We guard industrial sites, depots and solar parks, and want to take the night rounds off our guards. We need a four-wheeled patrol robot that drives outdoors, watches, and carries equipment on its top.

1. Volume: 100 a year.
2. Carries 170 kg on its top, such as a drone in its box, on a footprint of 450 × 400 mm. It must not roll over in a turn with that load.
3. Reaches 50 km/h on level ground to answer an alarm.
4. Climbs a 25° ramp 20 m long with full load, and stays put there with the power off.
5. Covers 40 km on one charge, fully loaded, at 15 km/h on gravel.
6. Battery system of 72 V nominal, to suit our charging posts.
7. At most 2.5 m long and 420 kg without load, for our vans and tail lifts. It passes gates 1.3 m wide when driving straight.
8. Turns round within a circle of 8 m.
9. Ground clearance under the body of 220 mm, for kerbs and ruts.
10. Works in rain and mud, and fords 300 mm of water.
11. Watches by day and night from at least 1 m above the ground. The view turns all round without unwinding, at 60°/s, and tilts 60° up and down.
12. Has an emergency stop on the body, and stops from 20 km/h within 5 m on dry ground.
13. The body withstands stones, branches and kicks. No ballistic protection is needed.
14. Build cost at most €40,000.

The maker has a general metalworking and assembly shop. Its suppliers offer machining, sheet and tube work, welding, casting, forging, gear cutting, plastics moulding, printing, rubber goods, coating and electronics.

The designer's answer:

I start with the ramp, because it sizes the drive. I allow 375 kg for the robot, so it weighs 545 kg laden. On 25° it needs 545 × 9.81 × sin 25° = 2.26 kN, plus about 0.19 kN of rolling resistance. On tyres of 255 mm radius that is 625 N m at the wheels. The load sits high, so weight moves to the rear. If each axle pulls by the weight on it, the rear one must give roughly 490 N m.

**Two motors, four wheels**

Four hub motors would do it, but they need four inverters and put the motors' mass on the wheels. The cost aim decides against them. I use one 72 V motor per axle, with two spur stages and a differential. The ratio is 73/24 × 62/18 = 10.48, so 6,600 rpm gives 630 rpm at the wheel, or 60 km/h. The motor's 60 N m peak becomes 591 N m at the axle after 6% loss. Its rated 15 N m becomes 148, so the ramp is a short overload.

The differential takes 700 N m and each half-shaft 350, against peaks of 591 and 296. The last gear pair carries 591/0.0775 = 7.6 kN on a 24 mm face, which calls for case-hardened 16MnCr5. A 64 N m spring-applied brake on each motor's tail holds 64 × 10.48 = 671 N m. The parked robot needs 576 N m, so the brake of the lower axle can hold it alone while its tyres grip.

The gear case is milled from 6061-T6 plate; at 200 a year I don't want casting patterns. Pressing a shaft into a bearing at the bottom of a blind seat would send the force across its balls. So the bearings go onto the shafts first. Both shafts are meshed on the bench and lowered into a case warmed to 80 °C, whose 47 mm seat grows by 47 × 60 × 23.6e-6 = 0.067 mm.

**Turning without scrubbing**

Skid steering saves the rack, but turning on the spot drags every tyre across the ground. With 1.34 kN on each, a friction of 0.8 and 1.63 m between diagonal wheels, it needs 2 × 0.8 × 1.34 × 1.35/1.63 = 1.8 kN forward on one side and back on the other, paid from the battery at every corner. I steer the front wheels by rack and pinion, with 31° and 26° of lock.

The servo gives 23 N m rated and 69 peak on a pinion of 17 mm radius, so 1.35 and 4.06 kN at the rack. I estimate 60 N m per wheel to steer at a standstill. On 76 mm arms that asks 1.6 kN, so it is a peak duty; rolling needs less.

**Wheels that follow the ground**

A live axle would be cheaper, but it would carry motor, gears and brake unsprung, which I don't want at 50 km/h. I choose double wishbones with 45 mm of bump and 60 mm of droop at the wheel. All four corners use the same uprights, arms, hubs and dampers. At the rear, fixed toe links take the tie rods' place.

The coil has 9 mm wire, 53 mm mean diameter and 8 turns: 81,000 × 9⁴/(8 × 53³ × 8) = 56 N/mm. Squeezed by 38 mm it pushes 2.1 kN. The damper acts 123 mm from the upper arm's pivot and the ball sits at 216, so about 1.14 kN of sprung weight asks 2.0 kN. Wishbone legs are S355 tube and uprights are milled 7075-T6.

**A frame that works, a skin that closes**

A load-bearing shell would save tube, but eight wishbones and two drives would pull on thin, weld-distorted sheet. So a frame of 30 × 30 × 3 mm S355 tube carries everything. It is two side trusses with cross tubes, sawn and welded in a jig. Shims at wishbones, bumper and turret take up what welding leaves.

The hull is 2 mm 5052 aluminium, laser cut, folded and TIG welded. Pressed or moulded panels would need large tools for 100 bodies a year. Folding asks for flat facets and straight bends, and the facets stiffen the skin. The bumper takes the knocks and is steel, with a printed nylon guard on its front.

The top load must not rest on that skin. It stands on a 3 mm cover over two tube bearers, each on two posts 380 mm apart. With half the load at mid-span, the bending stress is 835 × 380/4/2,657 = 30 MPa, so a 3 g jolt stays near 90, against a yield of 355.

Small handed brackets are printed in nylon. Wheel faces and caps, at 400 a year, and the turret's cheeks and the roof's vent cowls, at 200, are moulded in ASA.

**Heavy things low, electronics dry**

Two bought 38.4 V, 80 Ah modules in series hold 6.1 kWh. They lie in a gasketed aluminium box between the axles. Rolling resistance of 0.04 takes 214 N, or 59 Wh/km. At 75% efficiency and with 350 W for electronics, lamps and the coils that hold the parking brakes open, I expect 103 Wh/km, so 90% of the pack gives about 54 km.

Inverters, computer and converters are sealed units on a tray above, and splash shields roof both axle bays. The pack feeds them through a 200 A fuse and a contactor. Each inverter has its own 125 A fuse and 25 mm² cores. Motor cables drop through grommets in the shields. The fender camera leads slant through the sheet, where a 10 mm hole would leave a bare lead 0.1 mm from the cut edge. So the hole is 14 mm and each lead runs in a sleeve 5 mm across, which leaves 1.4 mm. Brake hoses hang from clips on the top rails with slack for travel and lock.

If I put the robot's centre of mass at 0.55 m and the load's at 1.15, the whole lies at 0.74 m. It tips at 0.459/0.74 = 0.62 g, so the controller limits speed and steering to 0.3 g.

**The lookout**

A mast would see further but sway and raise the mass. A short turret at the tail puts the day and thermal cameras 1.18 and 1.24 m up and leaves the roof free. Pan is a direct torque motor with a slip ring; tilt is a gearmotor with a 3:1 belt. They run at 100 and 80°/s.

**Building and mending**

Frame first, then drive units, steering, corners, battery, tray and bearers. The hull comes down as one fitted-out piece on six sill screws and four deck screws, and its leads are plugged in through the roof opening. Bumper, turret and wheels follow. The price of this order is that turret and hull must come off before the battery slides out sideways.

**Check against the brief**

- Load: footprint met; the flat area inside the cover's screws is about 500 × 440 mm. The bearers are strong enough; the 3 mm cover under a box on small feet is to be tested. Rollover: to be tested, as it relies on the controller.
- Speed: 60 km/h by gearing, to be tested on the road.
- Ramp: torque met, 1,182 N m peak against 625 in all, and 591 against roughly 490 at the rear axle; motor heating to be tested. Holding: met.
- Range: about 54 km estimated, to be tested.
- Voltage: met for the system, 76.8 V of cells in the 72 V class. Charging from the buyer's posts isn't shown: the buyer must say whether the posts give the 24 × 3.65 = 87.6 V of a full charge, and which plug they have.
- Length 2.20 m and width 1.14 m over the wheel knobs: met. Mass: 375 kg allowed, to be confirmed on the scales.
- Turning: met, about 6.8 m over the bumper's corner.
- Clearance: met, 252 mm under the belly screws at rest. The wishbones hang lower beside the tyres.
- Fording, rain and mud: to be tested. The battery vent sits at 439 mm, and motors and parking brakes are IP67.
- View: met for height, endless pan, speed and ±80° of tilt. The all-round view is missed while a tall load is aboard, as it hides part of the view ahead. A question to the buyer: may the fixed nose and fender cameras, at about 0.8 m, cover that part while such a load is aboard, or must the turret stand higher, with more sway and mass? The model has the short turret; a higher one has to be worked out from the tallest load, with its sway and the rollover.
- Stopping: 3.1 m at 0.5 g plus response, to be tested. The emergency stop is met: a single button would be out of reach for someone on the other side, so each rear flare has one. Their contacts are in series, so either one stops the robot.
- Stones and kicks: to be tested.
- Cost: not costed; parts and labour have to be priced against the €40,000 before release. Two drives instead of four, common corners and folded panels serve it.

Some weak spots stay open. The differentials have no lock, so one wheel spinning in mud robs its axle of drive. If the other axle can't pull the robot out, limited-slip differentials must replace them. Peak tilt torque would put 3.4/0.0191 = 178 N on a 6 mm belt, which is high. So the turret drive limits the motor's current to the rated 1.7 N m, and the 89 N that remain are to be tested. Before that they must be compared with the belt maker's allowable tension; if they exceed it, the belt must be wider or the current limit lower. The damper eyes have 0.4 mm of end play between their lugs, which may knock. Thin shims must take it up, and aren't in the model yet.

design.py (build123d, millimetres) builds the pieces and their assembly, and ends with product, the parts list, where each made piece names the folder of its shop programs. Its other words: bodies: what moves as one, the first standing still; joins: how the copies of a body hold; joints: a tree, each at 0 in the pose drawn; stops: copies that meet at the end of a range; loops: pins that close a linkage; couples: gears, screws, belts and cables; rolls: how it runs on the floor; springs: their two ends; cables: drawn only; order: each copy with the way it comes from, and how far; show: about six seconds of the product at work; along: threaded on before the wire is fixed; bends: pressed aside as the other moves; carries: the load of its use; yearly: how many are made in a year; spec: the ratings, loads, sizes and flows of such a product; drives: what moves each axis; tools: tool points with their payload. Part 1 of 6:

FILE: design.py
"""Four-wheeled patrol robot: a folded aluminium hull over a tube frame, double wishbones, a drive unit on each axle and a pan-tilt turret."""
import functools
import math
import re
from contextlib import contextmanager

from build123d import *


def ring(r, count, start=0, centre=(0, 0)):
    return [(centre[0] + r * math.cos(a), centre[1] + r * math.sin(a)) for a in (math.radians(start + 360 * k / count) for k in range(count))]


def grid(x, y):
    return [(x, y), (-x, y), (-x, -y), (x, -y)]


def both(half):
    """An outline that is symmetric about x = 0, from its half at +x."""
    return [*half, *[(-x, y) for x, y in reversed(half) if x]]


# ---- Sizes. x points forward, y to the left, z up; the origin is on the floor between the axles.

AXLE_X = 675  # half the wheelbase
TYRE_R = 255
WHEEL_Y = 459  # half the track

# Metric screws: pitch, clearance hole, cap head diameter, hexagon across flats
PITCH = {3: 0.5, 4: 0.7, 5: 0.8, 6: 1, 8: 1.25, 10: 1.5, 12: 1.75}
CLEAR = {3: 3.4, 4: 4.5, 5: 5.5, 6: 6.6, 8: 9, 10: 10.5, 12: 12.5}
CAP_HEAD = {3: 5.5, 4: 7, 5: 8.5, 6: 10, 8: 13, 10: 16}
FLATS = {4: 7, 5: 8, 6: 10, 8: 13, 10: 16, 12: 18, 14: 21, 16: 24}
CLINCH = {5: (6.4, 8.7, 2), 6: (8.7, 11, 4)}  # self-clinching nuts: hole, diameter and height
RIVET_HOLE, RIVET_HEAD = 7, 1  # blind rivet nuts in the frame's tubes
TAPPING_D, TAPPING_PILOT = 4.2, 3.2  # screws for plastics
LEAD_IN = 0.5  # chamfer on bores, spigots and shaft ends
DRAFT = 1.5  # degrees, on mouldings
TIGHT, TIGHT_SMALL = 0.02, 0.012  # interference of bearing seats (N7 and m6) and key seats (P9); of 20 mm journals (m5)
OVERSIZE = 0.04  # of bushes and seals that are pressed in, and of the lay wheel's seat
HUB_TIGHT = 0.08  # of the wheel bearing in its aluminium upright, which grows more than the ring: still tight at 120 C
CUT = Mode.SUBTRACT

# Frame: two trusses of square tube, 252 clear of the floor under the belly plate's screws
TUBE, TUBE_WALL, TUBE_R = 30, 3, 4.5
RAIL_Y, LOW_Z, MID_Z, TOP_Z = 145, 274, 405, 640
BAY_X, END_POST_X, TOWER_X, MID_END_X, TOP_END_X = 310, 735, 800, 960, -900
MOUNT_DX, LUG_T, LUG_REACH, PIVOT_SPAN = 125, 5, 22, 185  # drive mounts each side of the axle; lug thickness and root to hole; a wishbone's spindle
PIVOT_SHIM, BUMPER_SHIM, TURRET_SHIM = 2, 2, 5  # chosen at assembly, to take up what welding leaves
OUTRIGGER_END, CHANNEL_W, CHANNEL_T = 400, 44, 3
BELLY_T, BELLY_SCREWS = 3, [(x, y) for x in (-700, -420, -120, 120, 420, 700) for y in (RAIL_Y, -RAIL_Y)]
RAIL_IN, RAIL_OUT, LOW_TOP, TOP_TOP = RAIL_Y - TUBE / 2, RAIL_Y + TUBE / 2, LOW_Z + TUBE / 2, TOP_Z + TUBE / 2
REAR_BUMPER = (620, 80, 40)  # width, height and depth
TOWER_LUG_T, HOSE_X, CLIP_REACH = 8, AXLE_X + 95, 11.5  # the brake hoses cross the top rails in clips
ROOF_POST_D, ROOF_POST_X, BEARER_X, ROOF_PAD, ROOF_PAD_X = 25, (190, -190), (-420, 215), (120, 20, 8), (-270, -110, 20)
DECK_SCREWS, FLOAT_HOLE = [(x, y) for x in (-395, 140) for y in (RAIL_Y, -RAIL_Y)], 12  # deck to bearers; holes that let a weldment find its place
SHIELD_X, SHIELD_LIP, SHIELD_SCREWS, SHIELD_GROMMET = (380, 735), 95, [(x, y) for x in (430, 700) for y in (RAIL_Y, -RAIL_Y)], (AXLE_X, -76)
FOAM, FOAM_GAP = 3, 2  # foam pads and gaskets, free and squeezed

# Suspension, as (y, z) on the left side
PIVOT_Y = RAIL_OUT + LUG_REACH
LOWER_BALL, UPPER_BALL, TOWER_EYE = (420, 191), (398, 347), (235, TOP_Z)  # the kingpin leans in by 8 degrees
CASTER = 5  # each upright is turned about its axle, with its top toward the vehicle's middle: 22 of trail in front
LOWER_SHIFT, LOWER_FEET, UPPER_FOOT = -37.5, (34, -108), 72  # along x from the ball, toward the nearer end of the vehicle
LEG_D, LEG_WALL, PIVOT_D, BUSH_D, SPINDLE_D, LEG_GAP = 22, 4, 25, 18, 15.95, 16
APEX, APEX_FACE, APEX_LONG = (60, 25), 35, {"Apex block": 36, "Damper block": 76}  # flat bar; from the ball to its end; lower and upper length
TONGUE_T = 14  # a ball joint's forged tongue; the upper one is slim where the rim passes it in droop
TONGUES = {"Apex block": [(13, 0), (25, APEX_FACE), (25, 66)], "Damper block": [(13, 0), (13, APEX_FACE), (17, 48), (17, 77)]}  # half width and reach
TONGUE_SCREWS = {"Apex block": [(47, 14), (47, -14)], "Damper block": [(48, 0), (68, 0)]}
DAMPER_FROM_BALL, EYE_W = 93, 24
BALL_D, BALL_RISE, BALL_CRANK, EAR_T = 24, 22, 20, 14
BUMP, DROOP = 10.3, 15  # degrees of the lower wishbone: 45 up and 60 down at the wheel
PISTON, DAMPER_STROKE = (86, 100), (25, 33.1)  # the piston's faces from the upper eye; its travel in and out
DAMPER_END = 153
SPRING_WIRE, SPRING_D, SPRING_COILS, SPRING_FITTED, SPRING_FREE, SPRING_SEAT = 9, 62, 8, 160, 198, 34
SLAB, BOSS_END, WHEEL_BEARING, SEAT_Y, UPRIGHT_TAPS = (440, 473), 484, (30, 55, 32), 444, (16, 38)
CIRCLIP_GROOVE = (58, 2.15)  # DIN 472, for a 55 bore
BRAKE_D, BRAKE_T, HUB_Y, STUD_R, RIM_PILOT = 184, 4.5, (488, 500), 55, 60  # four M10 studs on a 110 circle
SPLINE, SPLINE_PLAY = (6, 18, 22, 5), 0.03  # ISO 14: ribs, minor and major diameter, rib width; the play comes off the shaft
STUB_END, JOINT_Y, BELL_R, CORE_R, JOINT_PIN, BOOT_END = 522, 122, 31, 22, 8, 70  # constant-velocity joints
TIE_BALL, TIE_FLATS, TIE_ENDS, RACK_Z, RACK_END = (-76, 400, 284), 17, (40, 36), 344, 158  # the rod's ends lie so far from its inner and outer ball

# Wheels: 20 x 7-10 tyres on two-piece rims with the 254 bead seat of a 10 inch rim
BEAD_R, RIM_HALF, RIM_T, RIM_FLANGE_R, RIM_LIP, RIM_SCREW_R = 127, 70, 5, 141, 79, 95
CLAMP_RING = (140, 5)  # steel, under the wheel nuts
TREAD_PITCHES, TREAD_DEEP, TYRE_HALF, BEAD_GRIP = 20, 13, 88, 2.6
SPOKES, SPOKE_W, FACE_R, PANE_R, FACE_DISH, CAP_R, CAP_TOP, WHEEL_PHASE = 6, 30, 143, 114, 89, 54, 105, 45
FACE_T, PANE_SUNK, CAP_PIN_R, CAP_CROWN, CAP_RIM, KNOB_LONG = 4, 1.5, 20, 38, 3, 55
RIM_STUDS, VALVE_HOLE, VALVE_LEAN = ring(RIM_SCREW_R, 6), 8.5, 30

# Drive unit: z runs along the axle, y up from the differential
DIFF_Z = 356
STAGE_1, STAGE_2, BACKLASH = (1.5, 24, 73), (2.5, 18, 62), 0.12  # module, pinion and wheel teeth: 10.5 to 1, 60 km/h at 6600 rpm; spur teeth
LAY_Y = STAGE_2[0] * (STAGE_2[1] + STAGE_2[2]) / 2
MOTOR_Y = LAY_Y + STAGE_1[0] * (STAGE_1[1] + STAGE_1[2]) / 2
RATIO = STAGE_1[2] / STAGE_1[1] * STAGE_2[2] / STAGE_2[1]
CASE_Z, COVER_Z, CASE_WALL, POCKET_R = (-22, 55), (65, 83), 12, (83, 59, 26)
CASE_SCREWS = both([(34, -82.2), (89, 0), (63, 116), (23, 195)])
CASE_DOWELS, BREATHER_AT, OIL_PLUGS = [(74, -49.4), (-77.6, 57)], (0, 168), [(0, -72), (-55, 60)]  # drain, and the level at which the lay wheel dips 11 deep
MOTOR_SCREWS, BELL_SCREWS, WHEEL_SCREWS = [(x, MOTOR_Y + y) for x, y in grid(58, 58)], ring(56.5, 4, 45), ring(44, 6)
MOTOR_D, MOTOR_FLANGE, MOTOR_END, BRAKE_LONG, BRAKE_SCREWS = 150, 178, -145, 55, ring(66, 3, 90)
EAR_Y, EAR_Z = MID_Z + TUBE / 2 + LUG_REACH - DIFF_Z, (-22, 18)
MOUNTS = [(MOUNT_DX, EAR_Y), (-MOUNT_DX, EAR_Y), (AXLE_X + TUBE / 2 + LUG_REACH - TOWER_X, TOP_Z - DIFF_Z)]  # two carry it, and the top one keeps it from rolling
DIFF_BEARING, LAY_BEARING, DIFF_SEAL = (40, 68, 15), (20, 47, 14), (30, 47, 7)
PINION_BORE, WHEEL_BORE, STEERING_BORE = (18.03, 6, 2.8), (25, 8, 3.3), (14.03, 5, 2.3)  # diameter, width and depth of the DIN 6885 keyway
FINAL_BORE = 66.04
PINION_Z, WHEEL_Z, LAY_PINION_Z, FINAL_Z, WEB_Z = (1, 23), (2, 22), (27, 54), (29, 53), (33, 44)

# Steering
RACK_X, RACK_D, RACK_MODULE, RACK_TEETH, PINION_TEETH, RACK_PITCH_LINE, RACK_TRAVEL = AXLE_X - MOUNT_DX, 20, 2, 17, 17, 6.5, 33  # 31 and 26 degrees of lock
RACK_COLLAR, YOKE_BOSS, YOKE_THREAD = (34, 10), (17, 34), (20, 1.5)  # the bushes' collars end the rack's travel; the boss's half width and top
RACK_BORE, RACK_VENT = RACK_D + 0.05, (3, 0.5)  # of a bush; width and depth of the groove through which the bellows exchange their air
BELLOWS_NECK = (RACK_COLLAR[0] / 2 - 0.2, 1.2)  # inner radius and wall
STEERING_Z = (-11, 11)
PINION_DROP = RACK_PITCH_LINE + RACK_MODULE * PINION_TEETH / 2
HOUSING_X, HOUSING_Y, HOUSING_FOOT, SERVO_SCREWS, HOUSING_SCREW_Y = (-28, 24), RACK_END - RACK_TRAVEL - RACK_COLLAR[1], 44, ring(35, 4, 45), 30

# Hull: 2 mm sheet, folded and TIG welded corner to corner. Corners lie on the middle of the sheet, on the right side.
SKIN, BEND_R, SEAM = 2, 3, 0.05  # thickness, inside radius, and what each edge stays short of a seam
HULL_Y, DOOR_Y, FLARE_Y, SHOULDER_Y, DECK_Y, LINER_Y = 449, 480, 510, 360, 277, 168
SILL_Z, LEDGE_Z, DOOR_Z, ARCH_Z, FLARE_Z, WAIST_Z, SHOULDER_Z, EAVE_Z, DECK_Z = 290, 393, 457, 569, 601, 715, 916, 945, 976
SILL_X, LEDGE_X, SILL_Y, TAIL_X, ROOF_SEAM_X, LINER_Z = 338, 372, 430, -1005, -530, 700
LINER_KNEE = Vector(533, -FLARE_Y, 585)  # the front wells stand back from their arches, for the steered tyres
SHOULDER_F, SHOULDER_M, SHOULDER_R = (Vector(x, -SHOULDER_Y, SHOULDER_Z) for x in (312, -330, -640))
WAIST_F, WAIST_R = Vector(461, -DOOR_Y, WAIST_Z), Vector(-460, -DOOR_Y, WAIST_Z)
DOOR_F, DOOR_R = Vector(238, -DOOR_Y, DOOR_Z), Vector(-315, -DOOR_Y, DOOR_Z)
STEP_F, STEP_R = Vector(228, -HULL_Y, LEDGE_Z), Vector(-310, -HULL_Y, LEDGE_Z)
QUARTER_F, QUARTER_R, QUARTER_TOP = Vector(-491, -HULL_Y, WAIST_Z), Vector(-925, -HULL_Y, WAIST_Z), Vector(-937, -427, 765)
ROOT_FF, ROOT_FR, ROOT_RF, ROOT_RR = Vector(982, -421, 635), Vector(444, -440, 628), Vector(-488, -HULL_Y, 623), Vector(-925, -HULL_Y, 623)
FLARE_FF, FLARE_FR, FLARE_RF, FLARE_RR = (Vector(x, -FLARE_Y, FLARE_Z) for x in (925, 537, -491, -892))
ARCH_FF, ARCH_FR, ARCH_RF, ARCH_RR = (Vector(x, -FLARE_Y, ARCH_Z) for x in (909, 548, -518, -892))
FOOT_F, FOOT_R, LEDGE_F, LEDGE_R = (Vector(x, -FLARE_Y, LEDGE_Z) for x in (332, -330, LEDGE_X, -LEDGE_X))
LAMP_OUT, LAMP_TOP, GRILLE_TOP, GRILLE_LOW = Vector(899, -442, 673), Vector(943, -383, 746), Vector(1038, -287, 750), Vector(1088, -253, 672)
HOOD_REAR, HOOD_KNEE, VISOR = Vector(228, -DECK_Y, DECK_Z), Vector(694, -291, 893), Vector(897, -279, 877)
HOOD_HEEL, HOOD_FOOT, COWL, SHELF = Vector(341, -319, 920), Vector(747, -360, 821), Vector(956, -241, 795), Vector(943, -222, 814)
EAVE_F, EAVE_R, DECK_R, DECK_TIP = Vector(240, -352, EAVE_Z), Vector(-613, -352, EAVE_Z), Vector(-680, -DECK_Y, DECK_Z), Vector(-985, -64, DECK_Z)
TAIL_TOP, TAIL_MID, TAIL_LOW = Vector(-992, -114, SHOULDER_Z), Vector(TAIL_X, -301, 808), Vector(TAIL_X, -301, 510)
TAIL_KNEE, TAIL_HEEL = Vector(-952, -399, 520), Vector(-965, -375, 480)
BUMPER_EAR, BUMPER_TOP, BUMPER_CHEEK, BUMPER_NOSE = Vector(1099, -262, 640), Vector(1132, -213, 647), Vector(1130, -256, 543), Vector(1164, -213, 531)
BUMPER_CHIN, BUMPER_JAW = Vector(1067, -213, 333), Vector(1018, -311, 417)
TRAY_Y, TRAY_X, TRAY_Z, SHELF_X = 200, 790, 520, 858  # the nose tray's sides, rear edge and top; the wall behind the spotlights

# What sits on the hull; places on a facet are (x, z) as seen from the side
FRONT_LIGHTS = [[(487, 697), (650, 686), (614, 642), (519, 640)], [(672, 684), (727, 681), (755, 645), (634, 642)],
                [(750, 678), (842, 670), (835, 647), (780, 645)], [(858, 668), (886, 665), (912, 648), (851, 647)]]
REAR_LIGHTS = [[(-886, 677), (-852, 679), (-826, 649), (-908, 650)], [(-834, 680), (-754, 684), (-764, 646), (-808, 648)],
               [(-737, 685), (-681, 688), (-614, 643), (-746, 645)], [(-660, 689), (-511, 698), (-516, 641), (-594, 643)]]
FRONT_BEZEL, REAR_BEZEL = [(470, 705), (889, 670), (930, 643), (516, 634)], [(-889, 682), (-505, 704), (-510, 635), (-918, 644)]
LENS_T, LED_BAR = 3, (330, 16, 8)
LOUVRE_X, LOUVRE_PITCH, LOUVRES, LOUVRE_W, LOUVRE_Z, LOUVRE_TOP, LOUVRE_RISE = -866, 36, 4, 12, 728, 764, 9
FAN_AT, FAN, FAN_HOLES, FAN_IN_DUCT, DUCT_DEEP = (-812, 762), 60, 50, (15, 5), 14
RAIL_FOOT, RAIL_TOP, RAIL_GAP, RAIL_GAP_TOP, RAIL_Z, RAIL_T = (-310, 203), (-282, 157), (-255, 141), (-246, 118), (919, 956, 984), 12
RAIL_SCREWS = [(-290, 930), (-272, 930), (158, 930), (178, 930)]
ROOF_VENT = (-520, -325, 925, 6)  # from, to, height and width of the slot behind the rail
VENT_COWL = (-421, 210, 7, 2.5)  # the raised cover over it: middle, length, stand-off and wall
SERVICE_X, SERVICE_Y, SERVICE_RIM, SERVICE_T = (-340, 90), 245, 22, 3  # the opening over the equipment tray, and its cover
SERVICE_SCREWS = [(x, y) for x in (-351, -200, -50, 101) for y in (256, -256)] + [(-351, 0), (101, 0)]
LID_X, LID_Y, HATCH_X, HATCH_Y = (168, 688), (248, 262), (262, 662), (222, 236)
HINGE_X, HINGE_Y, HINGE_W, HINGE_RISE, LID_OPENS = 162, 76, 46, 6, 75
LEAF_SCREWS, FLAP_SCREWS = [(-16, 13), (-16, -13)], [(18, 13), (18, -13)]
LATCHES, LATCH_WING, LATCH_RAMP = [(391, 266), (655, 274)], 52, 2.2
PULL_X, PULL_FEET, PULL_D, PULL_RISE = 446, [(0, 0), (0, -160)], 6, 18  # the lowest stock handle that fingers get under
GRILLE_WINDOW, GRILLE_DEEP = [(268, 738), (240, 686)], 24  # half width and height of its top and bottom edge
RUNNING_LAMP = (-9, 3, -9)
RECESS, RECESS_DEEP = [(927, 693), (951, 733), (1042, 735), (1072, 686)], 20
SPOT_Y, SPOT_Z, SPOT_D, NOSE_CAMERA_Z, BLOCK_Y, BLOCK_Z = 164, 846, 56, 832, 83, 853
FENDER_CAMERA, FENDER_CAMERA_D, MOUNT_AT, MOUNT_SCREWS = (Vector(647, -430, 820), 138), 40, (705, 748), [(-17, -22), (17, -22), (0, 22)]
MOUNT_WINDOWS = [(13, (41, 15)), (10, (56, 16))]  # in the web that braces a fender camera
MARKER_F, MARKER_R, MARKER_SCREWS = (850, 730), (-878, 814), [(-16, 0), (16, 0)]
WHIP, WHIP_FOOT_Z, WHIP_TIP_Z, WHIP_MOUNT_AT = Vector(-706, -427, 0), 804, 1376, (-706, 766)
AERIAL_INSERT = (20, 13)  # outside diameter and length
DISC, DISC_D, DISC_Z, PUCK_X = Vector(-846, -346, 0), 140, 893, -670
STOP_AT, STOP_PAD = (-480, 503), 48
GUARD_FRONT = BUMPER_NOSE.X + 9
GUARD_Y, GUARD_IN, GUARD_LOW, GUARD_PROUD, WINDOW, GUARD_SCREWS = 164, 134, 446, 17, (128, 80, 592), [(-82, 590), (82, 590), (-149, 590), (149, 590)]
SKID_T, SKID_Y, SLOT_Y, SLOT_W, SLOT_Z, SKID_SCREWS = 3, 208, 122, 26, (347, 420), [(1010, -150), (1010, 0), (1010, 150)]
RADAR_AT, RADAR_COVER, RADAR_CUP, RADAR = (1097, 470), (80, 104), (66, 78), (56, 56, 14)
LIDAR, LIDAR_BACK, LIDAR_FLANGE_X, WEDGE_W = (112, 60, 80), 1089, 1120, 34  # width, height and depth
SHUT_LINE = 3  # the bumper stands so far ahead of the hull's edge
TOW_SLOT = (1108, 158, 18, 62)  # x, y, width and length of the lashing slots in the bumper's top
BUMPER_SCREWS, SILL_SCREWS = [(875, 405), (935, 405)], (240, 372)
SOCKET_AT, DISCONNECT_AT, RESET_AT, KEY_AT, HULL_EARTH = (-90, 690), (90, 690), (-90, 760), (90, 760), (0, 760)  # y and z on the rear panel

# Battery and electronics
BATTERY, BATTERY_T, BATTERY_BOLT_Y, BATTERY_EDGE = (270, 215, 196), 3, 234, 343  # half length, half width, height; the floor reaches to the sills
BATTERY_RIM_T, BATTERY_RIM, BATTERY_WINDOW, GASKET_T, GASKET_GAP = 5, (285, 228), (264, 208), 2, 1.6  # the gasket, free and squeezed
BATTERY_SCREWS = [(120 * k, y) for k in range(-2, 3) for y in (220, -220)] + [(x, 130 * k) for k in (-1, 0, 1) for x in (278.5, -278.5)]  # outside the walls
MODULE, MODULE_Y, MODULE_SCREWS = (470, 136, 172), 136, grid(200, 45)
BATTERY_GLANDS, BATTERY_VENT, SEAL_T = [(0, 160), (-40, 160), (40, 160)], (0, 150), 1
EQUIPMENT_TRAY, TRAY_SCREWS, PAD_T = (325, 290, 24), grid(260, RAIL_Y), 3  # half length, half width, rim
BOXES = {  # size, places on the battery floor or the tray, and sockets on top: columns, rows and diameter
    "Contactor": ((80, 66, 74), [(170, 0)], (3, 1, 16)), "Main fuse": ((90, 40, 44), [(40, 0)], (2, 1, 16)), "Battery manager": ((150, 90, 30), [(-120, 0)], (4, 1, 12)),
    "Inverter": ((180, 130, 70), [(200, 0), (-200, 0)], (4, 2, 24)), "Computer": ((170, 200, 62), [(0, 0)], (7, 2, 14)),
    "Power box": ((150, 84, 60), [(-240, -225)], (5, 2, 18)), "Converter 24 V": ((150, 80, 44), [(-65, -225)], (2, 1, 14)), "Converter 12 V": ((110, 80, 40), [(95, -225)], (4, 1, 14)),
    "Steering drive": ((110, 70, 34), [(250, -225)], (3, 2, 14)), "Radio": ((120, 80, 36), [(-260, 225)], (5, 1, 12)), "Inertial unit": ((70, 60, 30), [(-150, 225)], (3, 1, 12)),
    "Brake actuator": ((190, 80, 84), [(210, 225)], (6, 1, 14)), "Back-up battery": ((160, 72, 96), [(80, -143)], (5, 2, 14)), "Safety relay": ((110, 70, 50), [(-75, -143)], (3, 2, 14)),
}
SOCKET_HIGH, BOX_FOOT = 12, 4
FRAME_EARTH_X, TRAY_EARTH, BATTERY_EARTH = -362, (-250, -105), (-180, -240)  # bonding points
BOARD, BOARD_T, BOARD_AT, BOARD_HOLES, STANDOFF = (150, 90), 1.6, (-2, 222), grid(70, 40), 10
BOARD_PLUGS, BOARD_COVER, COVER_RIM, COVER_SCREWS = [(x, -33) for x in (-58, -38, -10, 32)], (90, 54, 72), 4, grid(101, 36)  # cover: half length, half width, height

# Turret: z from the top of the shim on its plate under the deck
TURRET_X, TURRET_Z, TURRET_PLATE_T, TURRET_POST_Y, TURRET_PAN = -880, 975, 8, 55, -16
PAN_FOOT_R, PAN_FOOT_SCREWS, PAN_CAP_SCREWS, PAN_SHAFT_SCREWS = 62, ring(52, 4, 45), ring(47.5, 4, 45), ring(19, 4, 45)
PAN_LOW, PAN_HIGH, PAN_STACK, PAN_SPLIT = (40, 52, 7), (50, 65, 7), (18, 41), 56  # bearings, the stator's place, the housing's top
RING_LEADS = (73, -30)  # where the ring's leads go down through the deck
RING_FLATS, RING_Z, RING_CAMERAS, RING_EYE, RING_SCREWS = 178, (SKIN + FOAM_GAP, 48), 8, 41, ring(57, 4)
TABLE_D, TABLE_Z, TABLE_T = 194, (50, 86, 94), 10  # skirt's edge, top of the shaft, top
TABLE_HOLE, TABLE_LEAD, LEAD_SEAL = 16, 4, (3.6, 17.8, 20)  # the slip ring's lead comes up through a seal: its free bore, rib and flange
BODY_R, HEAD_R, HEAD_Y, TILT_Z, COVER_WALL = 86, 85, 53, 233, 3
ARM_Y, ARM_W, ARM_SCREWS, TILT_BEARING = (56, 66), 80, 32, (20, 32, 7)
ARM_T, AXLE_NOSE = ARM_Y[1] - ARM_Y[0], 14.96
BELT_TEETH, BELT_PITCH, BELT_CENTRES, BELT_Y, TILT_MOTOR_X, TILT_RANGE = (20, 60), 2, 123.35, (69.5, 75.5), -22, 80
TILT_MOTOR_Z = TILT_Z - math.sqrt(BELT_CENTRES ** 2 - TILT_MOTOR_X ** 2)
CHEEK_SCREWS, POD, NECK_DIP = [(26, 108), (26, 196)], (142, 36, 44, 140), 131  # pod: reach, width, height and level
CHEEK_BEAD = (10, 1.2)  # width and height of the band along a cheek's edge
DAY_EYE, HEAT_EYE, HEAD_SCREWS, CRADLE_T = (-29, 38), (29, 30), [(36, 38), (-36, -38)], 24  # height and diameter of the windows
NECK_SCREWS, AXLE_SCREW_Y, HEAD_FOAM, HEAD_GAP, HEAD_HOLE = [(32, 134), (-32, 134)], 41, 1.5, 1, 22.4
TILT_STOP, STOP_R, STOP_PIN, STOP_LUG = 85, 50, 6, (10, 2.5)  # a pin under each axle meets a lug on either shell, which spares the leads
TILT_SLIDE, SHAFT_FLAT = 0.6, 2.5  # the tilt motor slides so far each way to tension the belt; the flat on its shaft


# ---- Features that many pieces share


def rod(d, z0, z1, at=((0, 0),), mode=Mode.ADD, on=Plane.XY):
    """Rounds that stand on a plane, from z0 to z1."""
    with Locations(*[on.location * Pos(x, y, (z0 + z1) / 2) for x, y in at]):
        Cylinder(d / 2, abs(z1 - z0), mode=mode)


def block(xs, ys, zs, mode=Mode.ADD, r=0, on=Plane.XY):
    """A box between two x, y and z values, with upright corners of radius r."""
    (x0, x1), (y0, y1), (z0, z1) = sorted(xs), sorted(ys), sorted(zs)
    prism([(x0, y0), (x1, y0), (x1, y1), (x0, y1)], z0, z1, mode, r, on)


def prism(points, z0, z1, mode=Mode.ADD, r=0, on=Plane.XY):
    """A polygon with rounded corners, extruded from z0 to z1."""
    with BuildSketch(on.offset(z0)) as shape:
        Polygon(*points, align=None)
        if r:
            fillet(shape.vertices(), r)
    extrude(shape.sketch, amount=z1 - z0, dir=on.z_dir, mode=mode)


def turned(points, mode=Mode.ADD, on=Plane.XY):
    """A profile of (radius, height) points, revolved about the plane's normal."""
    with BuildSketch(Plane(on.origin, on.x_dir, -on.y_dir)) as profile:
        Polygon(*points, align=None)
    revolve(profile.sketch, Axis(on.origin, on.z_dir), mode=mode)


def sleeve(bore, outside, z0, z1, edge=LEAD_IN):
    """A ring with all four edges chamfered."""
    a, b = bore / 2, outside / 2
    turned([(a + edge, z0), (b - edge, z0), (b, z0 + edge), (b, z1 - edge), (b - edge, z1), (a + edge, z1), (a, z1 - edge), (a, z0 + edge)])


def drafted(d, z0, z1, at=((0, 0),), mode=Mode.ADD, on=Plane.XY, draft=DRAFT):
    """Rounds that are d across at z0 and widen toward z1."""
    for x, y in at:
        turned([(0, z0), (d / 2, z0), (d / 2 + abs(z1 - z0) * math.tan(math.radians(draft)), z1), (0, z1)], mode, Plane(on.location * Pos(x, y)))


def hexagon(flats, z0, z1, mode=Mode.ADD, on=Plane.XY):
    prism(ring(flats / math.sqrt(3), 6), z0, z1, mode, on=on)


def tapped(d, depth, at, on=Plane.XY, pitch=None):
    """Blind threads that go down from a plane; the core hole runs two pitches deeper."""
    pitch = pitch or PITCH[d]
    rod(d, -depth, 0, at, CUT, on)
    rod(d - pitch, -depth - 2 * pitch, -depth, at, CUT, on)


def facing(origin, z, x=None):
    return Plane(origin, x, z) if x else Plane(origin, z_dir=z)


def other_hand(piece):
    with BuildPart() as part:
        add(mirror(piece, Plane.XZ, mode=Mode.PRIVATE))
    return part.part


def thread(male, d, start, end, pitch=None):
    return {"male": male, "d": d, "pitch": pitch or PITCH[d], "from": list(start), "to": list(end)}


def holes_down(d, at, z, depth):
    return [thread(False, d, (x, y, z), (x, y, z - depth)) for x, y in at]


# ---- Standard parts


def cap_screw(d, length):
    with BuildPart() as screw:
        turned([(0, -length), (d / 2 - 0.6, -length), (d / 2, 0.6 - length), (d / 2, 0), (CAP_HEAD[d] / 2, 0), (CAP_HEAD[d] / 2, 0.9 * d), (CAP_HEAD[d] / 2 - 0.1 * d, d), (0, d)])
        hexagon(0.8 * d, 0.45 * d, d, CUT)
    return screw.part


def hex_bolt(d, length):
    with BuildPart() as bolt:
        turned([(0, -length), (d / 2 - 0.6, -length), (d / 2, 0.6 - length), (d / 2, 0), (0, 0)])
        hexagon(FLATS[d], 0, 0.64 * d)
    return bolt.part


def tapping_screw(length):
    with BuildPart() as screw:
        turned([(0, -length), (0.4, -length), (TAPPING_D / 2, 3.4 - length), (TAPPING_D / 2, 0), (4, 0), (4, 2), (2.6, 3.5), (0, 3.5)])
        block((-2, 2), (-0.5, 0.5), (2, 4), CUT)
        block((-0.5, 0.5), (-2, 2), (2, 4), CUT)
    return screw.part


def nut(d, high, collar=0):
    with BuildPart() as part:
        hexagon(FLATS[d], 0, high)
        if collar:
            turned([(0, high), (0.47 * FLATS[d], high), (0.4 * FLATS[d], high + collar), (0, high + collar)])
        rod(d, 0, high + collar, mode=CUT)
    return part.part


def clinch_nut(d):
    shank, body, high = CLINCH[d]
    with BuildPart() as part:
        turned([(d / 2, -0.9), (shank / 2, -0.9), (shank / 2, 0), (body / 2, 0), (body / 2, high), (d / 2, high)])
    return part.part


def set_screw(d, length):
    with BuildPart() as screw:
        turned([(0, -length), (0.38 * d, -length), (d / 2, 0.12 * d - length), (d / 2, 0), (0, 0)])
        hexagon(d / 2, -0.39 * length, 0, CUT)
    return screw.part


def make_clinch_stud():
    with BuildPart() as stud:
        turned([(0, 0), (3, 0), (3, 19.4), (2.4, 20), (0, 20)])
    return stud.part


def button_screw(length):
    with BuildPart() as screw:
        turned([(0, -length), (1.9, -length), (2.5, 0.6 - length), (2.5, 0), (4.75, 0), (4.75, 0.4), (4.3, 1.1), (3.3, 2.1), (1.9, 2.75), (0, 2.75)])
        hexagon(3, 0.8, 2.75, CUT)
    return screw.part


def make_rivet_nut():
    """M5, drawn as it is before it is set."""
    with BuildPart() as part:
        turned([(2.8, RIVET_HEAD), (5, RIVET_HEAD), (5, 0), (3.45, 0), (3.45, -14.1), (3.05, -14.5), (2.5, -14.5), (2.5, -9), (2.8, -9)])
    return part.part


def washer(bore_d, outside, thick):
    with BuildPart() as part:
        rod(outside, 0, thick)
        rod(bore_d, 0, thick, mode=CUT)
    return part.part


def dowel(d, length):
    with BuildPart() as pin:
        turned([(0, 0), (d / 2 - 0.6, 0), (d / 2, 0.6), (d / 2, length - 0.6), (d / 2 - 0.6, length), (0, length)])
    return pin.part


def race(bore, outside, width, outer):
    """One ring of a ball bearing; the outer one carries the balls and seals."""
    split = bore + 0.32 * (outside - bore)
    with BuildPart() as part:
        sleeve(split + 0.2, outside, 0, width, 0.3) if outer else sleeve(bore, split, 0, width, 0.3)
    return part.part


# ---- Frame


def box_tube(long, holes=(), mitre=0):
    """Square tube along z; holes (z, d, wall) go through its +x wall (1) or its -x wall (-1)."""
    with BuildPart() as tube:
        block((-TUBE / 2, TUBE / 2), (-TUBE / 2, TUBE / 2), (-TUBE, long + TUBE), r=TUBE_R)
        prism(grid(TUBE / 2 - TUBE_WALL, TUBE / 2 - TUBE_WALL), -TUBE, long + TUBE, CUT, TUBE_R - TUBE_WALL)
        lean = TUBE * math.tan(math.radians(mitre))
        prism([(-TUBE, lean), (TUBE, -lean), (TUBE, long + lean), (-TUBE, long - lean)], -TUBE, TUBE, Mode.INTERSECT, on=Plane.XZ)
        for z, d, wall in holes:
            rod(d, 0, wall * TUBE, [(0, z)], CUT, Plane.YZ)
    return tube.part


LOW_RAIL, MID_RAIL, TOP_RAIL = 2 * END_POST_X + TUBE, MID_END_X - BAY_X - TUBE / 2, TOWER_X + TUBE / 2 - TOP_END_X
BAY_POST, END_POST, TOWER_POST = TOP_Z - LOW_Z - TUBE, MID_Z - LOW_Z - TUBE, TOP_Z - MID_Z - TUBE
BRACE_RUN = 170
BEARER_TOP = DECK_Z - SKIN / 2 - PAD_T
ROOF_POST = BEARER_TOP - TUBE - TOP_TOP


def post_holes(start, wall):
    """A roof post's screw sits inside the tube, and goes in through the other wall."""
    return [hole for x in ROOF_POST_X for hole in ((x - start, CLEAR[8], wall), (x - start, CAP_HEAD[8] + 1, -wall))]


LOW_RAIL_HOLES = [(x + LOW_RAIL / 2, RIVET_HOLE, 1) for x, y in BELLY_SCREWS if y > 0]
TOP_RAIL_HOLES = [(e * x - TOP_END_X, RIVET_HOLE, 1) for x in (TRAY_SCREWS[0][0], HOSE_X + CLIP_REACH, *[x for x, y in SHIELD_SCREWS if y > 0]) for e in (1, -1)]
TOP_RAIL_HOLES += [(FRAME_EARTH_X - TOP_END_X, RIVET_HOLE, 1), *post_holes(TOP_END_X, 1)]
TURRET_POST = TURRET_Z - TURRET_SHIM - TURRET_PLATE_T - TOP_TOP


def make_low_rail():
    return box_tube(LOW_RAIL, LOW_RAIL_HOLES)


def make_mid_rail():
    return box_tube(MID_RAIL)


def make_top_rail():
    return box_tube(TOP_RAIL, TOP_RAIL_HOLES)


def make_cross_tube():
    return box_tube(2 * RAIL_IN)


def make_cross_bar():
    """Ties the low rails under a gear case."""
    with BuildPart() as bar:
        block((-TUBE / 2, TUBE / 2), (-RAIL_IN, RAIL_IN), (0, 10))
    return bar.part


def make_bay_post():
    return box_tube(BAY_POST)


def make_end_post():
    return box_tube(END_POST)


def make_tower_post():
    return box_tube(TOWER_POST)


def make_turret_post():
    return box_tube(TURRET_POST)


def make_roof_post():
    with BuildPart() as post:
        rod(ROOF_POST_D, 0, ROOF_POST)
        tapped(8, 16, [(0, 0)], Plane.XY.offset(ROOF_POST))
        tapped(8, 16, [(0, 0)], facing((0, 0, 0), (0, 0, -1)))
    return post.part


def make_roof_bearer():
    """Carries the payload that stands on the roof deck."""
    return box_tube(BEARER_X[1] - BEARER_X[0], [*post_holes(BEARER_X[0], -1), *[(x - BEARER_X[0], RIVET_HOLE, 1) for x, y in DECK_SCREWS if y > 0]])


def make_roof_pad():
    with BuildPart() as pad:
        prism(grid(ROOF_PAD[0] / 2, ROOF_PAD[1] / 2), 0, ROOF_PAD[2], r=3)
    return pad.part


def make_hose_clip():
    """The hose runs along y."""
    with BuildPart() as clip:
        rod(10.6, -6, 6, [(0, 5.3)], on=Plane.XZ)
        block((0, CLIP_REACH + 6), (-6, 6), (0, 1.6))
        rod(6, -6, 6, [(0, 5.3)], CUT, Plane.XZ)
        rod(5.3, 0, 1.6, [(CLIP_REACH, 0)], CUT)
    return clip.part


def make_brace():
    return box_tube(BRACE_RUN * math.sqrt(2), mitre=45)


def make_toe_post():
    with BuildPart() as post:
        block((-TUBE / 2, TUBE / 2), (-12.5, 12.5), (0, END_POST))
        rod(12, -12.5, 12.5, [(0, RACK_Z - LOW_TOP)], CUT, Plane.XZ)
    return post.part


BUMPER_LUG_X, BUMPER_LUG_FACE = sum(x for x, z in BUMPER_SCREWS) / 2, TRAY_Y - SKIN / 2 - BUMPER_SHIM - RAIL_OUT
LUG_SCREWS = [(x - BUMPER_LUG_X, 0) for x, z in BUMPER_SCREWS]


def make_bumper_lug():
    with BuildPart() as lug:
        block((-45, 45), (-10, 10), (0, BUMPER_LUG_FACE))
        tapped(8, 18, LUG_SCREWS, Plane.XY.offset(BUMPER_LUG_FACE))
    return lug.part


def make_bumper_shim():
    with BuildPart() as shim:
        prism(grid(45, 12), 0, BUMPER_SHIM, r=3)
        rod(CLEAR[8], 0, BUMPER_SHIM, LUG_SCREWS, CUT)
    return shim.part


def lug(reach, thick):
    with BuildPart() as plate:
        with BuildSketch():
            Polygon((0, -TUBE / 2), (reach, -TUBE / 2), (reach, TUBE / 2), (0, TUBE / 2), align=None)
            with Locations((reach, 0)):
                Circle(TUBE / 2)
                Circle(CLEAR[10] / 2, mode=CUT)
        extrude(amount=thick / 2, both=True)
    return plate.part


def make_pivot_lug():
    return lug(LUG_REACH, LUG_T)


def make_tower_lug():
    return lug(TOWER_EYE[0] - RAIL_OUT, TOWER_LUG_T)


def channel(long, wide, high, holes, taper=0):
    """A U along y whose back lies on z = 0, with its legs down."""
    x, z = (wide - CHANNEL_T) / 2, -CHANNEL_T / 2
    edge = [(long, -10), (long - taper, -high), (0, -high)] if taper else [(long, -high), (0, -high)]
    with BuildPart() as part:
        folded([[(x, 0, z), (x, long, z), (-x, long, z), (-x, 0, z)], *[[(s, 0, z), (s, long, z), *[(s, *p) for p in edge]] for s in (x, -x)]], CHANNEL_T, CHANNEL_T, False)
        for y, d in holes:
            rod(d, -CHANNEL_T, 0, [(0, y)], CUT)
    return part.part


def make_outrigger():
    return channel(OUTRIGGER_END - RAIL_OUT, CHANNEL_W, TUBE, [(BATTERY_BOLT_Y - RAIL_OUT, CLEAR[8]), (SILL_SCREWS[1] - RAIL_OUT, CLEAR[6])], 110)


def make_rack_bearer():
    return channel(2 * RAIL_IN, CHANNEL_W, TUBE, [(RAIL_IN + y, CLEAR[8]) for y in (HOUSING_SCREW_Y, -HOUSING_SCREW_Y)])


def make_rear_bumper():
    return channel(*REAR_BUMPER, [])


def make_turret_plate():
    with BuildPart() as plate:
        rod(190, 0, TURRET_PLATE_T)
        rod(78, 0, TURRET_PLATE_T, mode=CUT)
        rod(CLEAR[6], 0, TURRET_PLATE_T, PAN_FOOT_SCREWS, CUT)
        rod(16, 0, TURRET_PLATE_T, [RING_LEADS], CUT)
    return plate.part


def make_turret_shim():
    with BuildPart() as shim:
        rod(2 * PAN_FOOT_R, 0, TURRET_SHIM)
        rod(78, 0, TURRET_SHIM, mode=CUT)
        rod(CLEAR[6], 0, TURRET_SHIM, PAN_FOOT_SCREWS, CUT)
    return shim.part


def make_splash_shield():
    """Roofs an axle bay, so that the wheels' spray stays under the equipment tray."""
    (near, far), z, wall = SHIELD_X, SKIN / 2, RAIL_IN - 2
    with BuildPart() as shield:
        folded([[(near, -RAIL_OUT, z), (far, -RAIL_OUT, z), (far, RAIL_OUT, z), (near, RAIL_OUT, z)], [(near, wall, z), (near, -wall, z), (near, -wall, -SHIELD_LIP), (near, wall, -SHIELD_LIP)]], seams=False)
        rod(CLEAR[5], 0, SKIN, SHIELD_SCREWS, CUT)
        rod(50, 0, SKIN, [SHIELD_GROMMET], CUT)
    return shield.part


def make_belly_plate():
    with BuildPart() as plate:
        half = [(RAIL_OUT, LOW_RAIL / 2), (RAIL_OUT, 340), (210, 290)]
        prism([(y, x) for x, y in both([*half, *[(x, -y) for x, y in reversed(half)]])], 0, BELLY_T, r=10)
        rod(CLEAR[5], 0, BELLY_T, BELLY_SCREWS, CUT)
        rod(20, 0, BELLY_T, [(x, 0) for x in (-620, -220, 220, 620)], CUT)  # drains
    return plate.part


# ---- Suspension


def castered(dx, y, z):
    """Where a point of the upright lies once the upright has its caster."""
    return Vector(dx, y, z - TYRE_R).rotate(Axis.Y, -CASTER) + (0, 0, TYRE_R)


def arm_line(pivot_z, ball):
    """From a wishbone's pivot along its legs to the place under its ball; the tongue lies on the block."""
    reach = Vector(0, ball.Y - PIVOT_Y, ball.Z - pivot_z)
    dip = math.asin((TONGUE_T + APEX[1]) / 2 / reach.length)
    return reach.rotate(Axis.X, -math.degrees(dip)) * math.cos(dip)


LOWER_AT, UPPER_AT, TIE_AT = castered(0, *LOWER_BALL), castered(0, *UPPER_BALL), castered(*TIE_BALL)
LOWER_ARM, UPPER_ARM = arm_line(LOW_Z, LOWER_AT), arm_line(MID_Z, UPPER_AT)
KINGPIN_Y = LOWER_BALL[0] + (UPPER_BALL[0] - LOWER_BALL[0]) * (TYRE_R - LOWER_BALL[1]) / (UPPER_BALL[1] - LOWER_BALL[1])
LEGS = {"Lower front leg": (LOWER_ARM, "Apex block", LOWER_FEET[0]), "Lower rear leg": (LOWER_ARM, "Apex block", LOWER_FEET[1]), "Upper leg": (UPPER_ARM, "Damper block", UPPER_FOOT)}
PIVOT_LONG = PIVOT_SPAN - 2.4  # two bush flanges and 0.4 of end play
UPPER_WAY = UPPER_ARM.normalized()
DAMPER_TOP = Vector(UPPER_AT.X, *TOWER_EYE)
DAMPER_EYE = UPPER_AT - UPPER_WAY * DAMPER_FROM_BALL + Vector(1, 0, 0).cross(UPPER_WAY) * (LUG_REACH - TONGUE_T / 2)
DAMPER_LONG = (DAMPER_EYE - DAMPER_TOP).length
SPRING_CUP = DAMPER_LONG - SPRING_SEAT - SPRING_FITTED
SHAFT_LONG = math.dist((JOINT_Y, DIFF_Z), (KINGPIN_Y, TYRE_R))
TIE_LONG = (TIE_AT - Vector(-MOUNT_DX, PIVOT_Y, RACK_Z)).length - sum(TIE_ENDS)


def leg_sizes(name):
    """Length between the pivot's axis and the block, and the leg's splay."""
    arm, apex, foot = LEGS[name]
    run, spread = arm.length - APEX_FACE - APEX_LONG[apex], abs(foot) - LEG_GAP
    return math.hypot(run, spread), math.degrees(math.atan2(spread, run))


def wishbone_leg(name):
    long, splay = leg_sizes(name)
    square = Vector(math.cos(math.radians(splay)), math.sin(math.radians(splay)), 0)
    with BuildPart() as leg:
        rod(LEG_D, -LEG_D, long + LEG_D, on=Plane.YZ)
        rod(LEG_D - 2 * LEG_WALL, -LEG_D, long + LEG_D, mode=CUT, on=Plane.YZ)
        block((-40, 40), (-40, 40), (0, 60), CUT, on=facing((long, 0, 0), square))
        block((-40, 40), (-40, 40), (-60, 0), CUT, on=facing((0, 0, 0), square))
        rod(PIVOT_D, -40, 40, mode=CUT, on=facing((0, 0, 0), Vector(0, 0, 1).cross(square)))  # the notch for the pivot tube
    return leg.part


def make_lower_front_leg():
    return wishbone_leg("Lower front leg")


def make_lower_rear_leg():
    return wishbone_leg("Lower rear leg")


def make_upper_leg():
    return wishbone_leg("Upper leg")


def make_pivot_tube():
    end, seat_end, r = PIVOT_LONG / 2, PIVOT_LONG / 2 - 19, BUSH_D / 2
    half = [(8.5, seat_end - 0.3), (r, seat_end), (r, end - LEAD_IN), (r + LEAD_IN, end), (PIVOT_D / 2, end)]
    with BuildPart() as tube:
        turned([*half, *[(x, -z) for x, z in reversed(half)]])
    return tube.part


def make_pivot_spindle():
    with BuildPart() as spindle:
        rod(SPINDLE_D, -PIVOT_SPAN / 2, PIVOT_SPAN / 2)
        chamfer(spindle.edges().filter_by(GeomType.CIRCLE), LEAD_IN)
        for way in (1, -1):
            tapped(10, 23, [(0, 0)], facing((0, 0, way * PIVOT_SPAN / 2), (0, 0, way)))
    return spindle.part


def flanged_bush(bore, outside, long, flange, thick):
    with BuildPart() as bush:
        turned([(bore / 2, thick - long), (outside / 2 - 0.4, thick - long), (outside / 2, thick - long + 0.8), (outside / 2, 0), (flange / 2, 0), (flange / 2, thick), (bore / 2, thick)])
    return bush.part


def make_pivot_bush():
    return flanged_bush(16, BUSH_D + OVERSIZE, 17, 24, 1)


def apex_block(name, hole):
    """The origin is on the ball, x points inboard, and the tongue lies on top."""
    (wide, high), top = APEX, -TONGUE_T / 2
    with BuildPart() as apex:
        block((APEX_FACE, APEX_FACE + APEX_LONG[name]), (-wide / 2, wide / 2), (top - high, top))
        rod(hole, top - high, top, TONGUE_SCREWS[name], CUT)
    return apex.part


def make_apex_block():
    return apex_block("Apex block", CLEAR[10])


def make_damper_block():
    return apex_block("Damper block", 10)


def ball_seat():
    """Opens a ball joint's housing toward its stud."""
    block((-20, 20), (-20, 20), (-20, -6), CUT, on=facing((0, 0, 0), (math.sin(math.radians(BALL_CRANK)), 0, math.cos(math.radians(BALL_CRANK)))))
    Sphere(BALL_D / 2 + 0.04, mode=CUT)


def bolt_on_socket(apex, hole):
    with BuildPart() as part:
        prism([(y, x) for x, y in both(TONGUES[apex])], -TONGUE_T / 2, TONGUE_T / 2, r=6)
        Sphere(17)
        ball_seat()
        rod(hole, -TONGUE_T, TONGUE_T, TONGUE_SCREWS[apex], CUT)
    return part.part


def make_upper_ball_socket():
    return bolt_on_socket("Damper block", CLEAR[10])


def make_lower_ball_socket():
    return bolt_on_socket("Apex block", 10)


def make_ball_joint_socket():
    """The tie rod's end, which is only pushed and pulled."""
    with BuildPart() as part:
        Sphere(17)
        rod(12, 0, TIE_ENDS[1] + 20, on=Plane.YZ)
        ball_seat()
    return part.part

def make_ball_joint_stud():
    with BuildPart() as stud:
        Sphere(BALL_D / 2)
        turned([(0, 0), (5.5, 0), (5.5, 6 - BALL_RISE), (9, 3 - BALL_RISE), (9, -BALL_RISE), (6, -BALL_RISE), (6, -BALL_RISE - EAR_T - 15), (5.2, -BALL_RISE - EAR_T - 16), (0, -BALL_RISE - EAR_T - 16)])
    return stud.part


def make_axial_joint_socket():
    """Its thread points to -z, into the rack."""
    back = RACK_END - PIVOT_Y
    with BuildPart() as part:
        turned([(0, back - 18), (5.2, back - 18), (6, back - 17), (6, back), (14, back), (14, 1), (12, 3.5), (0, 3.5)])
        Sphere(10.04, mode=CUT)
    return part.part


def make_axial_joint_stud():
    with BuildPart() as stud:
        Sphere(10)
        turned([(0, 0), (4.5, 0), (4.5, 20), (6, 24), (6, 59), (5.2, 60), (0, 60)])
    return stud.part


def make_tie_rod():
    with BuildPart() as tie:
        hexagon(TIE_FLATS, 0, TIE_LONG)
        tapped(12, 23, [(0, 0)], facing((0, 0, 0), (0, 0, -1)))
        tapped(12, 23, [(0, 0)], Plane.XY.offset(TIE_LONG))
    return tie.part


def make_jam_nut_m12():
    return nut(12, 6)


def damper_eye():
    rod(28, 0.2 - EYE_W / 2, EYE_W / 2 - 0.2, on=Plane.YZ)
    rod(20, 0, 22)
    rod(10.1, -EYE_W, EYE_W, mode=CUT, on=Plane.YZ)


def make_damper_body():
    """Hangs from the frame: z runs from its eye toward the wishbone."""
    with BuildPart() as body:
        damper_eye()
        turned([(0, 20), (19, 20), (20, 21), (20, 70), (19, 71), (19, DAMPER_END), (0, DAMPER_END)])
        top, bottom = PISTON[0] - DAMPER_STROKE[0], PISTON[1] + DAMPER_STROKE[1]
        turned([(0, top), (16.05, top), (16.05, bottom), (6.3, bottom), (6.3, DAMPER_END), (0, DAMPER_END)], CUT)
    return body.part


def make_damper_rod():
    cup, (top, piston) = SPRING_CUP, (DAMPER_LONG - z for z in PISTON)
    with BuildPart() as part:
        damper_eye()
        turned([(0, 20), (10, 20), (12, cup - 16), (SPRING_D / 2 + 1, cup - 5), (SPRING_D / 2 + 1, cup), (22, cup), (21.5, cup + 5), (6.25, cup + 5), (6.25, piston), (16, piston), (16, top), (0, top)])
    return part.part


def make_bump_stop():
    """Squeezed by a third before the piston reaches its stop."""
    with BuildPart() as part:
        sleeve(12.1, 34, 0, 17, 2)
    return part.part


def make_spring_seat():
    with BuildPart() as part:
        sleeve(40, SPRING_D + 2, -8, 0)
        sleeve(40, SPRING_D - 2 * SPRING_WIRE - 0.4, -2, 4)
        rod(6, -8, -3, ring(SPRING_D / 2 + 1, 6), CUT)  # for a hook spanner
    return part.part


def make_coil_spring():
    with BuildPart() as spring:
        rod(SPRING_D, 0, SPRING_FITTED)
        rod(SPRING_D - 2 * SPRING_WIRE, 0, SPRING_FITTED, mode=CUT)
    return spring.part


# Upright, hub and wheel pieces: z runs outward along the axle, from the wheel's middle plane
UPPER_EAR, LOWER_EAR = (ball[1] - TYRE_R - BALL_RISE for ball in (UPPER_BALL, LOWER_BALL))
UPRIGHT_HOLES = grid(*UPRIGHT_TAPS)


def out(*ys):
    return [y - WHEEL_Y for y in ys]


def make_upright():
    """x is up."""
    inner, outer, boss, seat_z = out(*SLAB, BOSS_END, SEAT_Y)
    r, wide = (WHEEL_BEARING[1] - HUB_TIGHT) / 2, WHEEL_BEARING[2]
    with BuildPart() as upright:
        half = [(16, UPPER_EAR), (16, UPPER_EAR - EAR_T - 2), (48, 26), (48, -26), (16, -62), (16, LOWER_EAR - EAR_T)]
        with BuildSketch(Plane.XY.offset(inner)) as slab:
            Polygon(*[(y, x) for x, y in both(half)], align=None)
            fillet(slab.vertices().filter_by(lambda v: LOWER_EAR < v.X < UPPER_EAR - EAR_T), 12)
        extrude(amount=outer - inner)
        rod(70, outer, boss)
        for top, ball in ((UPPER_EAR, UPPER_BALL), (LOWER_EAR, LOWER_BALL)):
            block((top - EAR_T, top), (-16, 16), (ball[0] - WHEEL_Y - 15, inner))
            rod(12.1, top - EAR_T, top, [(0, ball[0] - WHEEL_Y)], CUT, Plane.YZ)
        turned([(0, inner), (25, inner), (25, seat_z), (r, seat_z), (r, boss - LEAD_IN), (r + LEAD_IN, boss), (0, boss)], CUT)
        rod(CIRCLIP_GROOVE[0], seat_z + wide, seat_z + wide + CIRCLIP_GROOVE[1], mode=CUT)
        tapped(8, 19, UPRIGHT_HOLES, facing((0, 0, inner), (0, 0, -1), (1, 0, 0)))
    return upright.part


def make_circlip():
    with BuildPart() as clip:
        rod(CIRCLIP_GROOVE[0], 0, 2)
        rod(49, 0, 2, mode=CUT)
        block((0, 30), (-4, 4), (0, 2), CUT)
    return clip.part


def make_steering_arm():
    """x points to the vehicle's middle."""
    face, ball, (dz, dx) = out(SLAB[0])[0], (-TIE_BALL[0], TIE_BALL[1] - WHEEL_Y), UPRIGHT_TAPS
    with BuildPart() as arm:
        block((dx - 8, dx + 24), (-dz - 9, dz + 9), (face - 10, face))
        with BuildSketch(Plane.XZ) as lever:
            Polygon((dx - 8, face - 10), (dx + 8, face - 22), (ball[0] - 12, ball[1] - 13), (ball[0] + 14, ball[1] - 13), (ball[0] + 14, ball[1] + 8), (dx + 24, face), (dx - 8, face), align=None)
            fillet(lever.vertices().filter_by(lambda v: v.Y < face - 11), 8)
        extrude(amount=EAR_T / 2, both=True)
        rod(12.1, -EAR_T, EAR_T, [ball], CUT, Plane.XZ)
        rod(CLEAR[8], face - 10, face, [(dx, dz), (dx, -dz)], CUT)
    return arm.part


def make_brake_caliper():
    face, disc = out(SLAB[0], HUB_Y[0])
    dz, dx = UPRIGHT_TAPS
    with BuildPart() as caliper:
        prism([(67, -30), (100, -38), (112, -14), (112, 14), (100, 38), (67, 30)], face + 6, disc + 9, r=5)
        block((dx - 8, 84), (-dz - 9, dz + 9), (face - 8, face), r=4)
        block((67, 84), (-dz - 9, dz + 9), (face, face + 6))
        rod(30, face - 6, face + 6, [(88, 0)])
        rod(BRAKE_D + 4, disc - BRAKE_T - 0.3, disc + 0.3, mode=CUT)
        rod(CLEAR[8], face - 8, face, [(dx, dz), (dx, -dz)], CUT)
    return caliper.part


def spline_outline(play=0):
    ribs, minor, major, wide = SPLINE
    half = wide / 2 + play
    rib = [(math.sqrt((d / 2 + play) ** 2 - half ** 2), y) for d, y in ((minor, -half), (major, -half), (major, half), (minor, half))]
    return [(x * c - y * s, x * s + y * c) for c, s in ring(1, ribs) for x, y in rib]


def make_wheel_hub():
    seat_z, flange, face = out(SEAT_Y, *HUB_Y)
    shoulder, r, pilot = seat_z + WHEEL_BEARING[2], (WHEEL_BEARING[0] + TIGHT) / 2, RIM_PILOT / 2
    with BuildPart() as hub:
        turned([(0, seat_z + 0.5), (r - 1, seat_z + 0.5), (r, seat_z + 1.5), (r, shoulder), (18.5, shoulder), (18.5, flange - 2.5), (35.5, flange - 2.5), (36, flange - 2), (36, flange),
                (63, flange), (64, flange + 1), (64, face - 1), (63, face), (pilot, face), (pilot, face + 2 * RIM_T + 3), (pilot - 1, face + 2 * RIM_T + 4), (22, face + 2 * RIM_T + 4), (22, face), (0, face)])
        prism(spline_outline(), seat_z, face, CUT)
        rod(10, flange, face, ring(STUD_R, 4), CUT)
    return hub.part


def brake_disc(z0, z1):
    with BuildPart() as disc:
        rod(BRAKE_D, z0, z1)
        rod(72.3, z0, z1, mode=CUT)
        rod(CLEAR[10], z0, z1, ring(STUD_R, 4), CUT)
        rod(20, z0, z1, ring(STUD_R - 2, 4, 45), CUT)
        rod(6, z0, z1, ring(75, 12) + ring(83, 12, 15), CUT)
    return disc.part


def make_brake_disc():
    return brake_disc(0, BRAKE_T)


def make_axle_nut():
    with BuildPart() as part:
        rod(32, 0, 3)
        hexagon(FLATS[16], 3, 16)
        rod(16, 0, 16, mode=CUT)
    return part.part


def joint_bell():
    """The outer race of a ball-type constant-velocity joint, with its stem toward +z."""
    Sphere(BELL_R)
    block((-40, 40), (-40, 40), (-40, -6.5), CUT)
    Sphere(CORE_R + 2, mode=CUT)
    rod(JOINT_PIN + 0.06, 2 - BELL_R, BELL_R - 2, mode=CUT, on=Plane.YZ)


def joint_core():
    """The inner race on the end of a shaft that leaves along +z."""
    half = JOINT_PIN / 2 + 0.2
    Sphere(CORE_R)
    turned([(0, 0), (9.5, 0), (9.5, 44), (12, 50), (12, BOOT_END + 4), (0, BOOT_END + 4)])
    prism(both([(0, 7.5), (10.5, 20.5), (30, 20.5), (30, -30)]), -half, half, CUT, on=Plane.YZ)
    rod(JOINT_PIN + 0.06, -CORE_R, CORE_R, mode=CUT, on=Plane.YZ)


def spline_end(z0, z1):
    """A splined shaft with a lead-in."""
    with BuildPart(mode=Mode.PRIVATE) as ribs:
        prism(spline_outline(-SPLINE_PLAY), z0, z1)
        turned([(0, z0), (SPLINE[2] / 2, z0), (SPLINE[2] / 2, z1 - 2), (SPLINE[2] / 2 - 2, z1), (0, z1)], Mode.INTERSECT)
    add(ribs.part)


def convolutions(z0, z1, roots, deep, count):
    """The zigzag of a bellows, as (radius, z); roots are its least radii at the two ends."""
    return [(roots[0] + (roots[1] - roots[0]) * k / (2 * count) + deep * (k % 2), z0 + (z1 - z0) * k / (2 * count)) for k in range(2 * count + 1)]


def thin_wall(inside, wall=1.5):
    turned([*inside, *[(r + wall, z) for r, z in reversed(inside)]])


def make_joint_cage():
    """Its pins along x lie in the bell, those along y in the core."""
    with BuildPart() as cage:
        rod(JOINT_PIN, 2.1 - BELL_R, BELL_R - 2.1, on=Plane.YZ)
        rod(JOINT_PIN - 0.02, 2 - CORE_R, CORE_R - 2, on=Plane.XZ)
    return cage.part


def make_joint_boot():
    with BuildPart() as boot:
        Sphere(BELL_R + 1.6)
        block((-40, 40), (-40, 40), (-5, 24), Mode.INTERSECT)
        thin_wall([(20.5, 23.9), *convolutions(25, BOOT_END - 8, (20.5, 12), 5, 4), (12, BOOT_END)])
        Sphere(BELL_R + 0.1, mode=CUT)
    return boot.part


def make_plunge_boot():
    with BuildPart() as boot:
        thin_wall([(14, 160), *convolutions(170, 208, (14, 12.05), 5, 4), (12.05, 216)])
    return boot.part


def make_inner_joint_bell():
    """The snap ring that keeps its spline in the differential is not drawn."""
    face = JOINT_Y - COVER_Z[1]
    with BuildPart() as part:
        joint_bell()
        rod(29, CORE_R + 3, face)
        spline_end(face, face + 44)
    return part.part


def make_shaft_tube():
    with BuildPart() as part:
        joint_core()
        rod(28, BOOT_END + 4, 170)
        hexagon(18.06, 80, 170, CUT)
    return part.part


def make_shaft_bar():
    with BuildPart() as part:
        joint_core()
        rod(24, BOOT_END, SHAFT_LONG - 195)
        hexagon(18, SHAFT_LONG - 195, SHAFT_LONG - 105)
    return part.part


def make_outer_joint_bell():
    shoulder, face, end = SEAT_Y - KINGPIN_Y, HUB_Y[1] - KINGPIN_Y, STUB_END - KINGPIN_Y
    with BuildPart() as part:
        joint_bell()
        turned([(0, CORE_R + 3), (15, CORE_R + 3), (18.5, shoulder - 2), (18.5, shoulder), (0, shoulder)])
        spline_end(shoulder, face - 2)
        turned([(0, face - 2), (8, face - 2), (8, end - 1), (7, end), (0, end)])
        tapped(6, 16, [(0, 0)], Plane.XY.offset(end))
    return part.part


# ---- Wheel

RIM_JOINT = HUB_Y[1] + RIM_T - WHEEL_Y
RIM_DEPTHS = {"Inner rim half": RIM_JOINT + RIM_HALF, "Outer rim half": RIM_HALF - RIM_JOINT}


# The valve leans through the bend between disc and barrel, midway between two studs; its z points to its cap
VALVE = Plane(Rot(Z=180 / len(RIM_STUDS)) * Pos(BEAD_R - 2 * RIM_T, 0, 2 * RIM_T) * Rot(Y=VALVE_LEAN - 90) * Pos(Z=-2 * RIM_T))
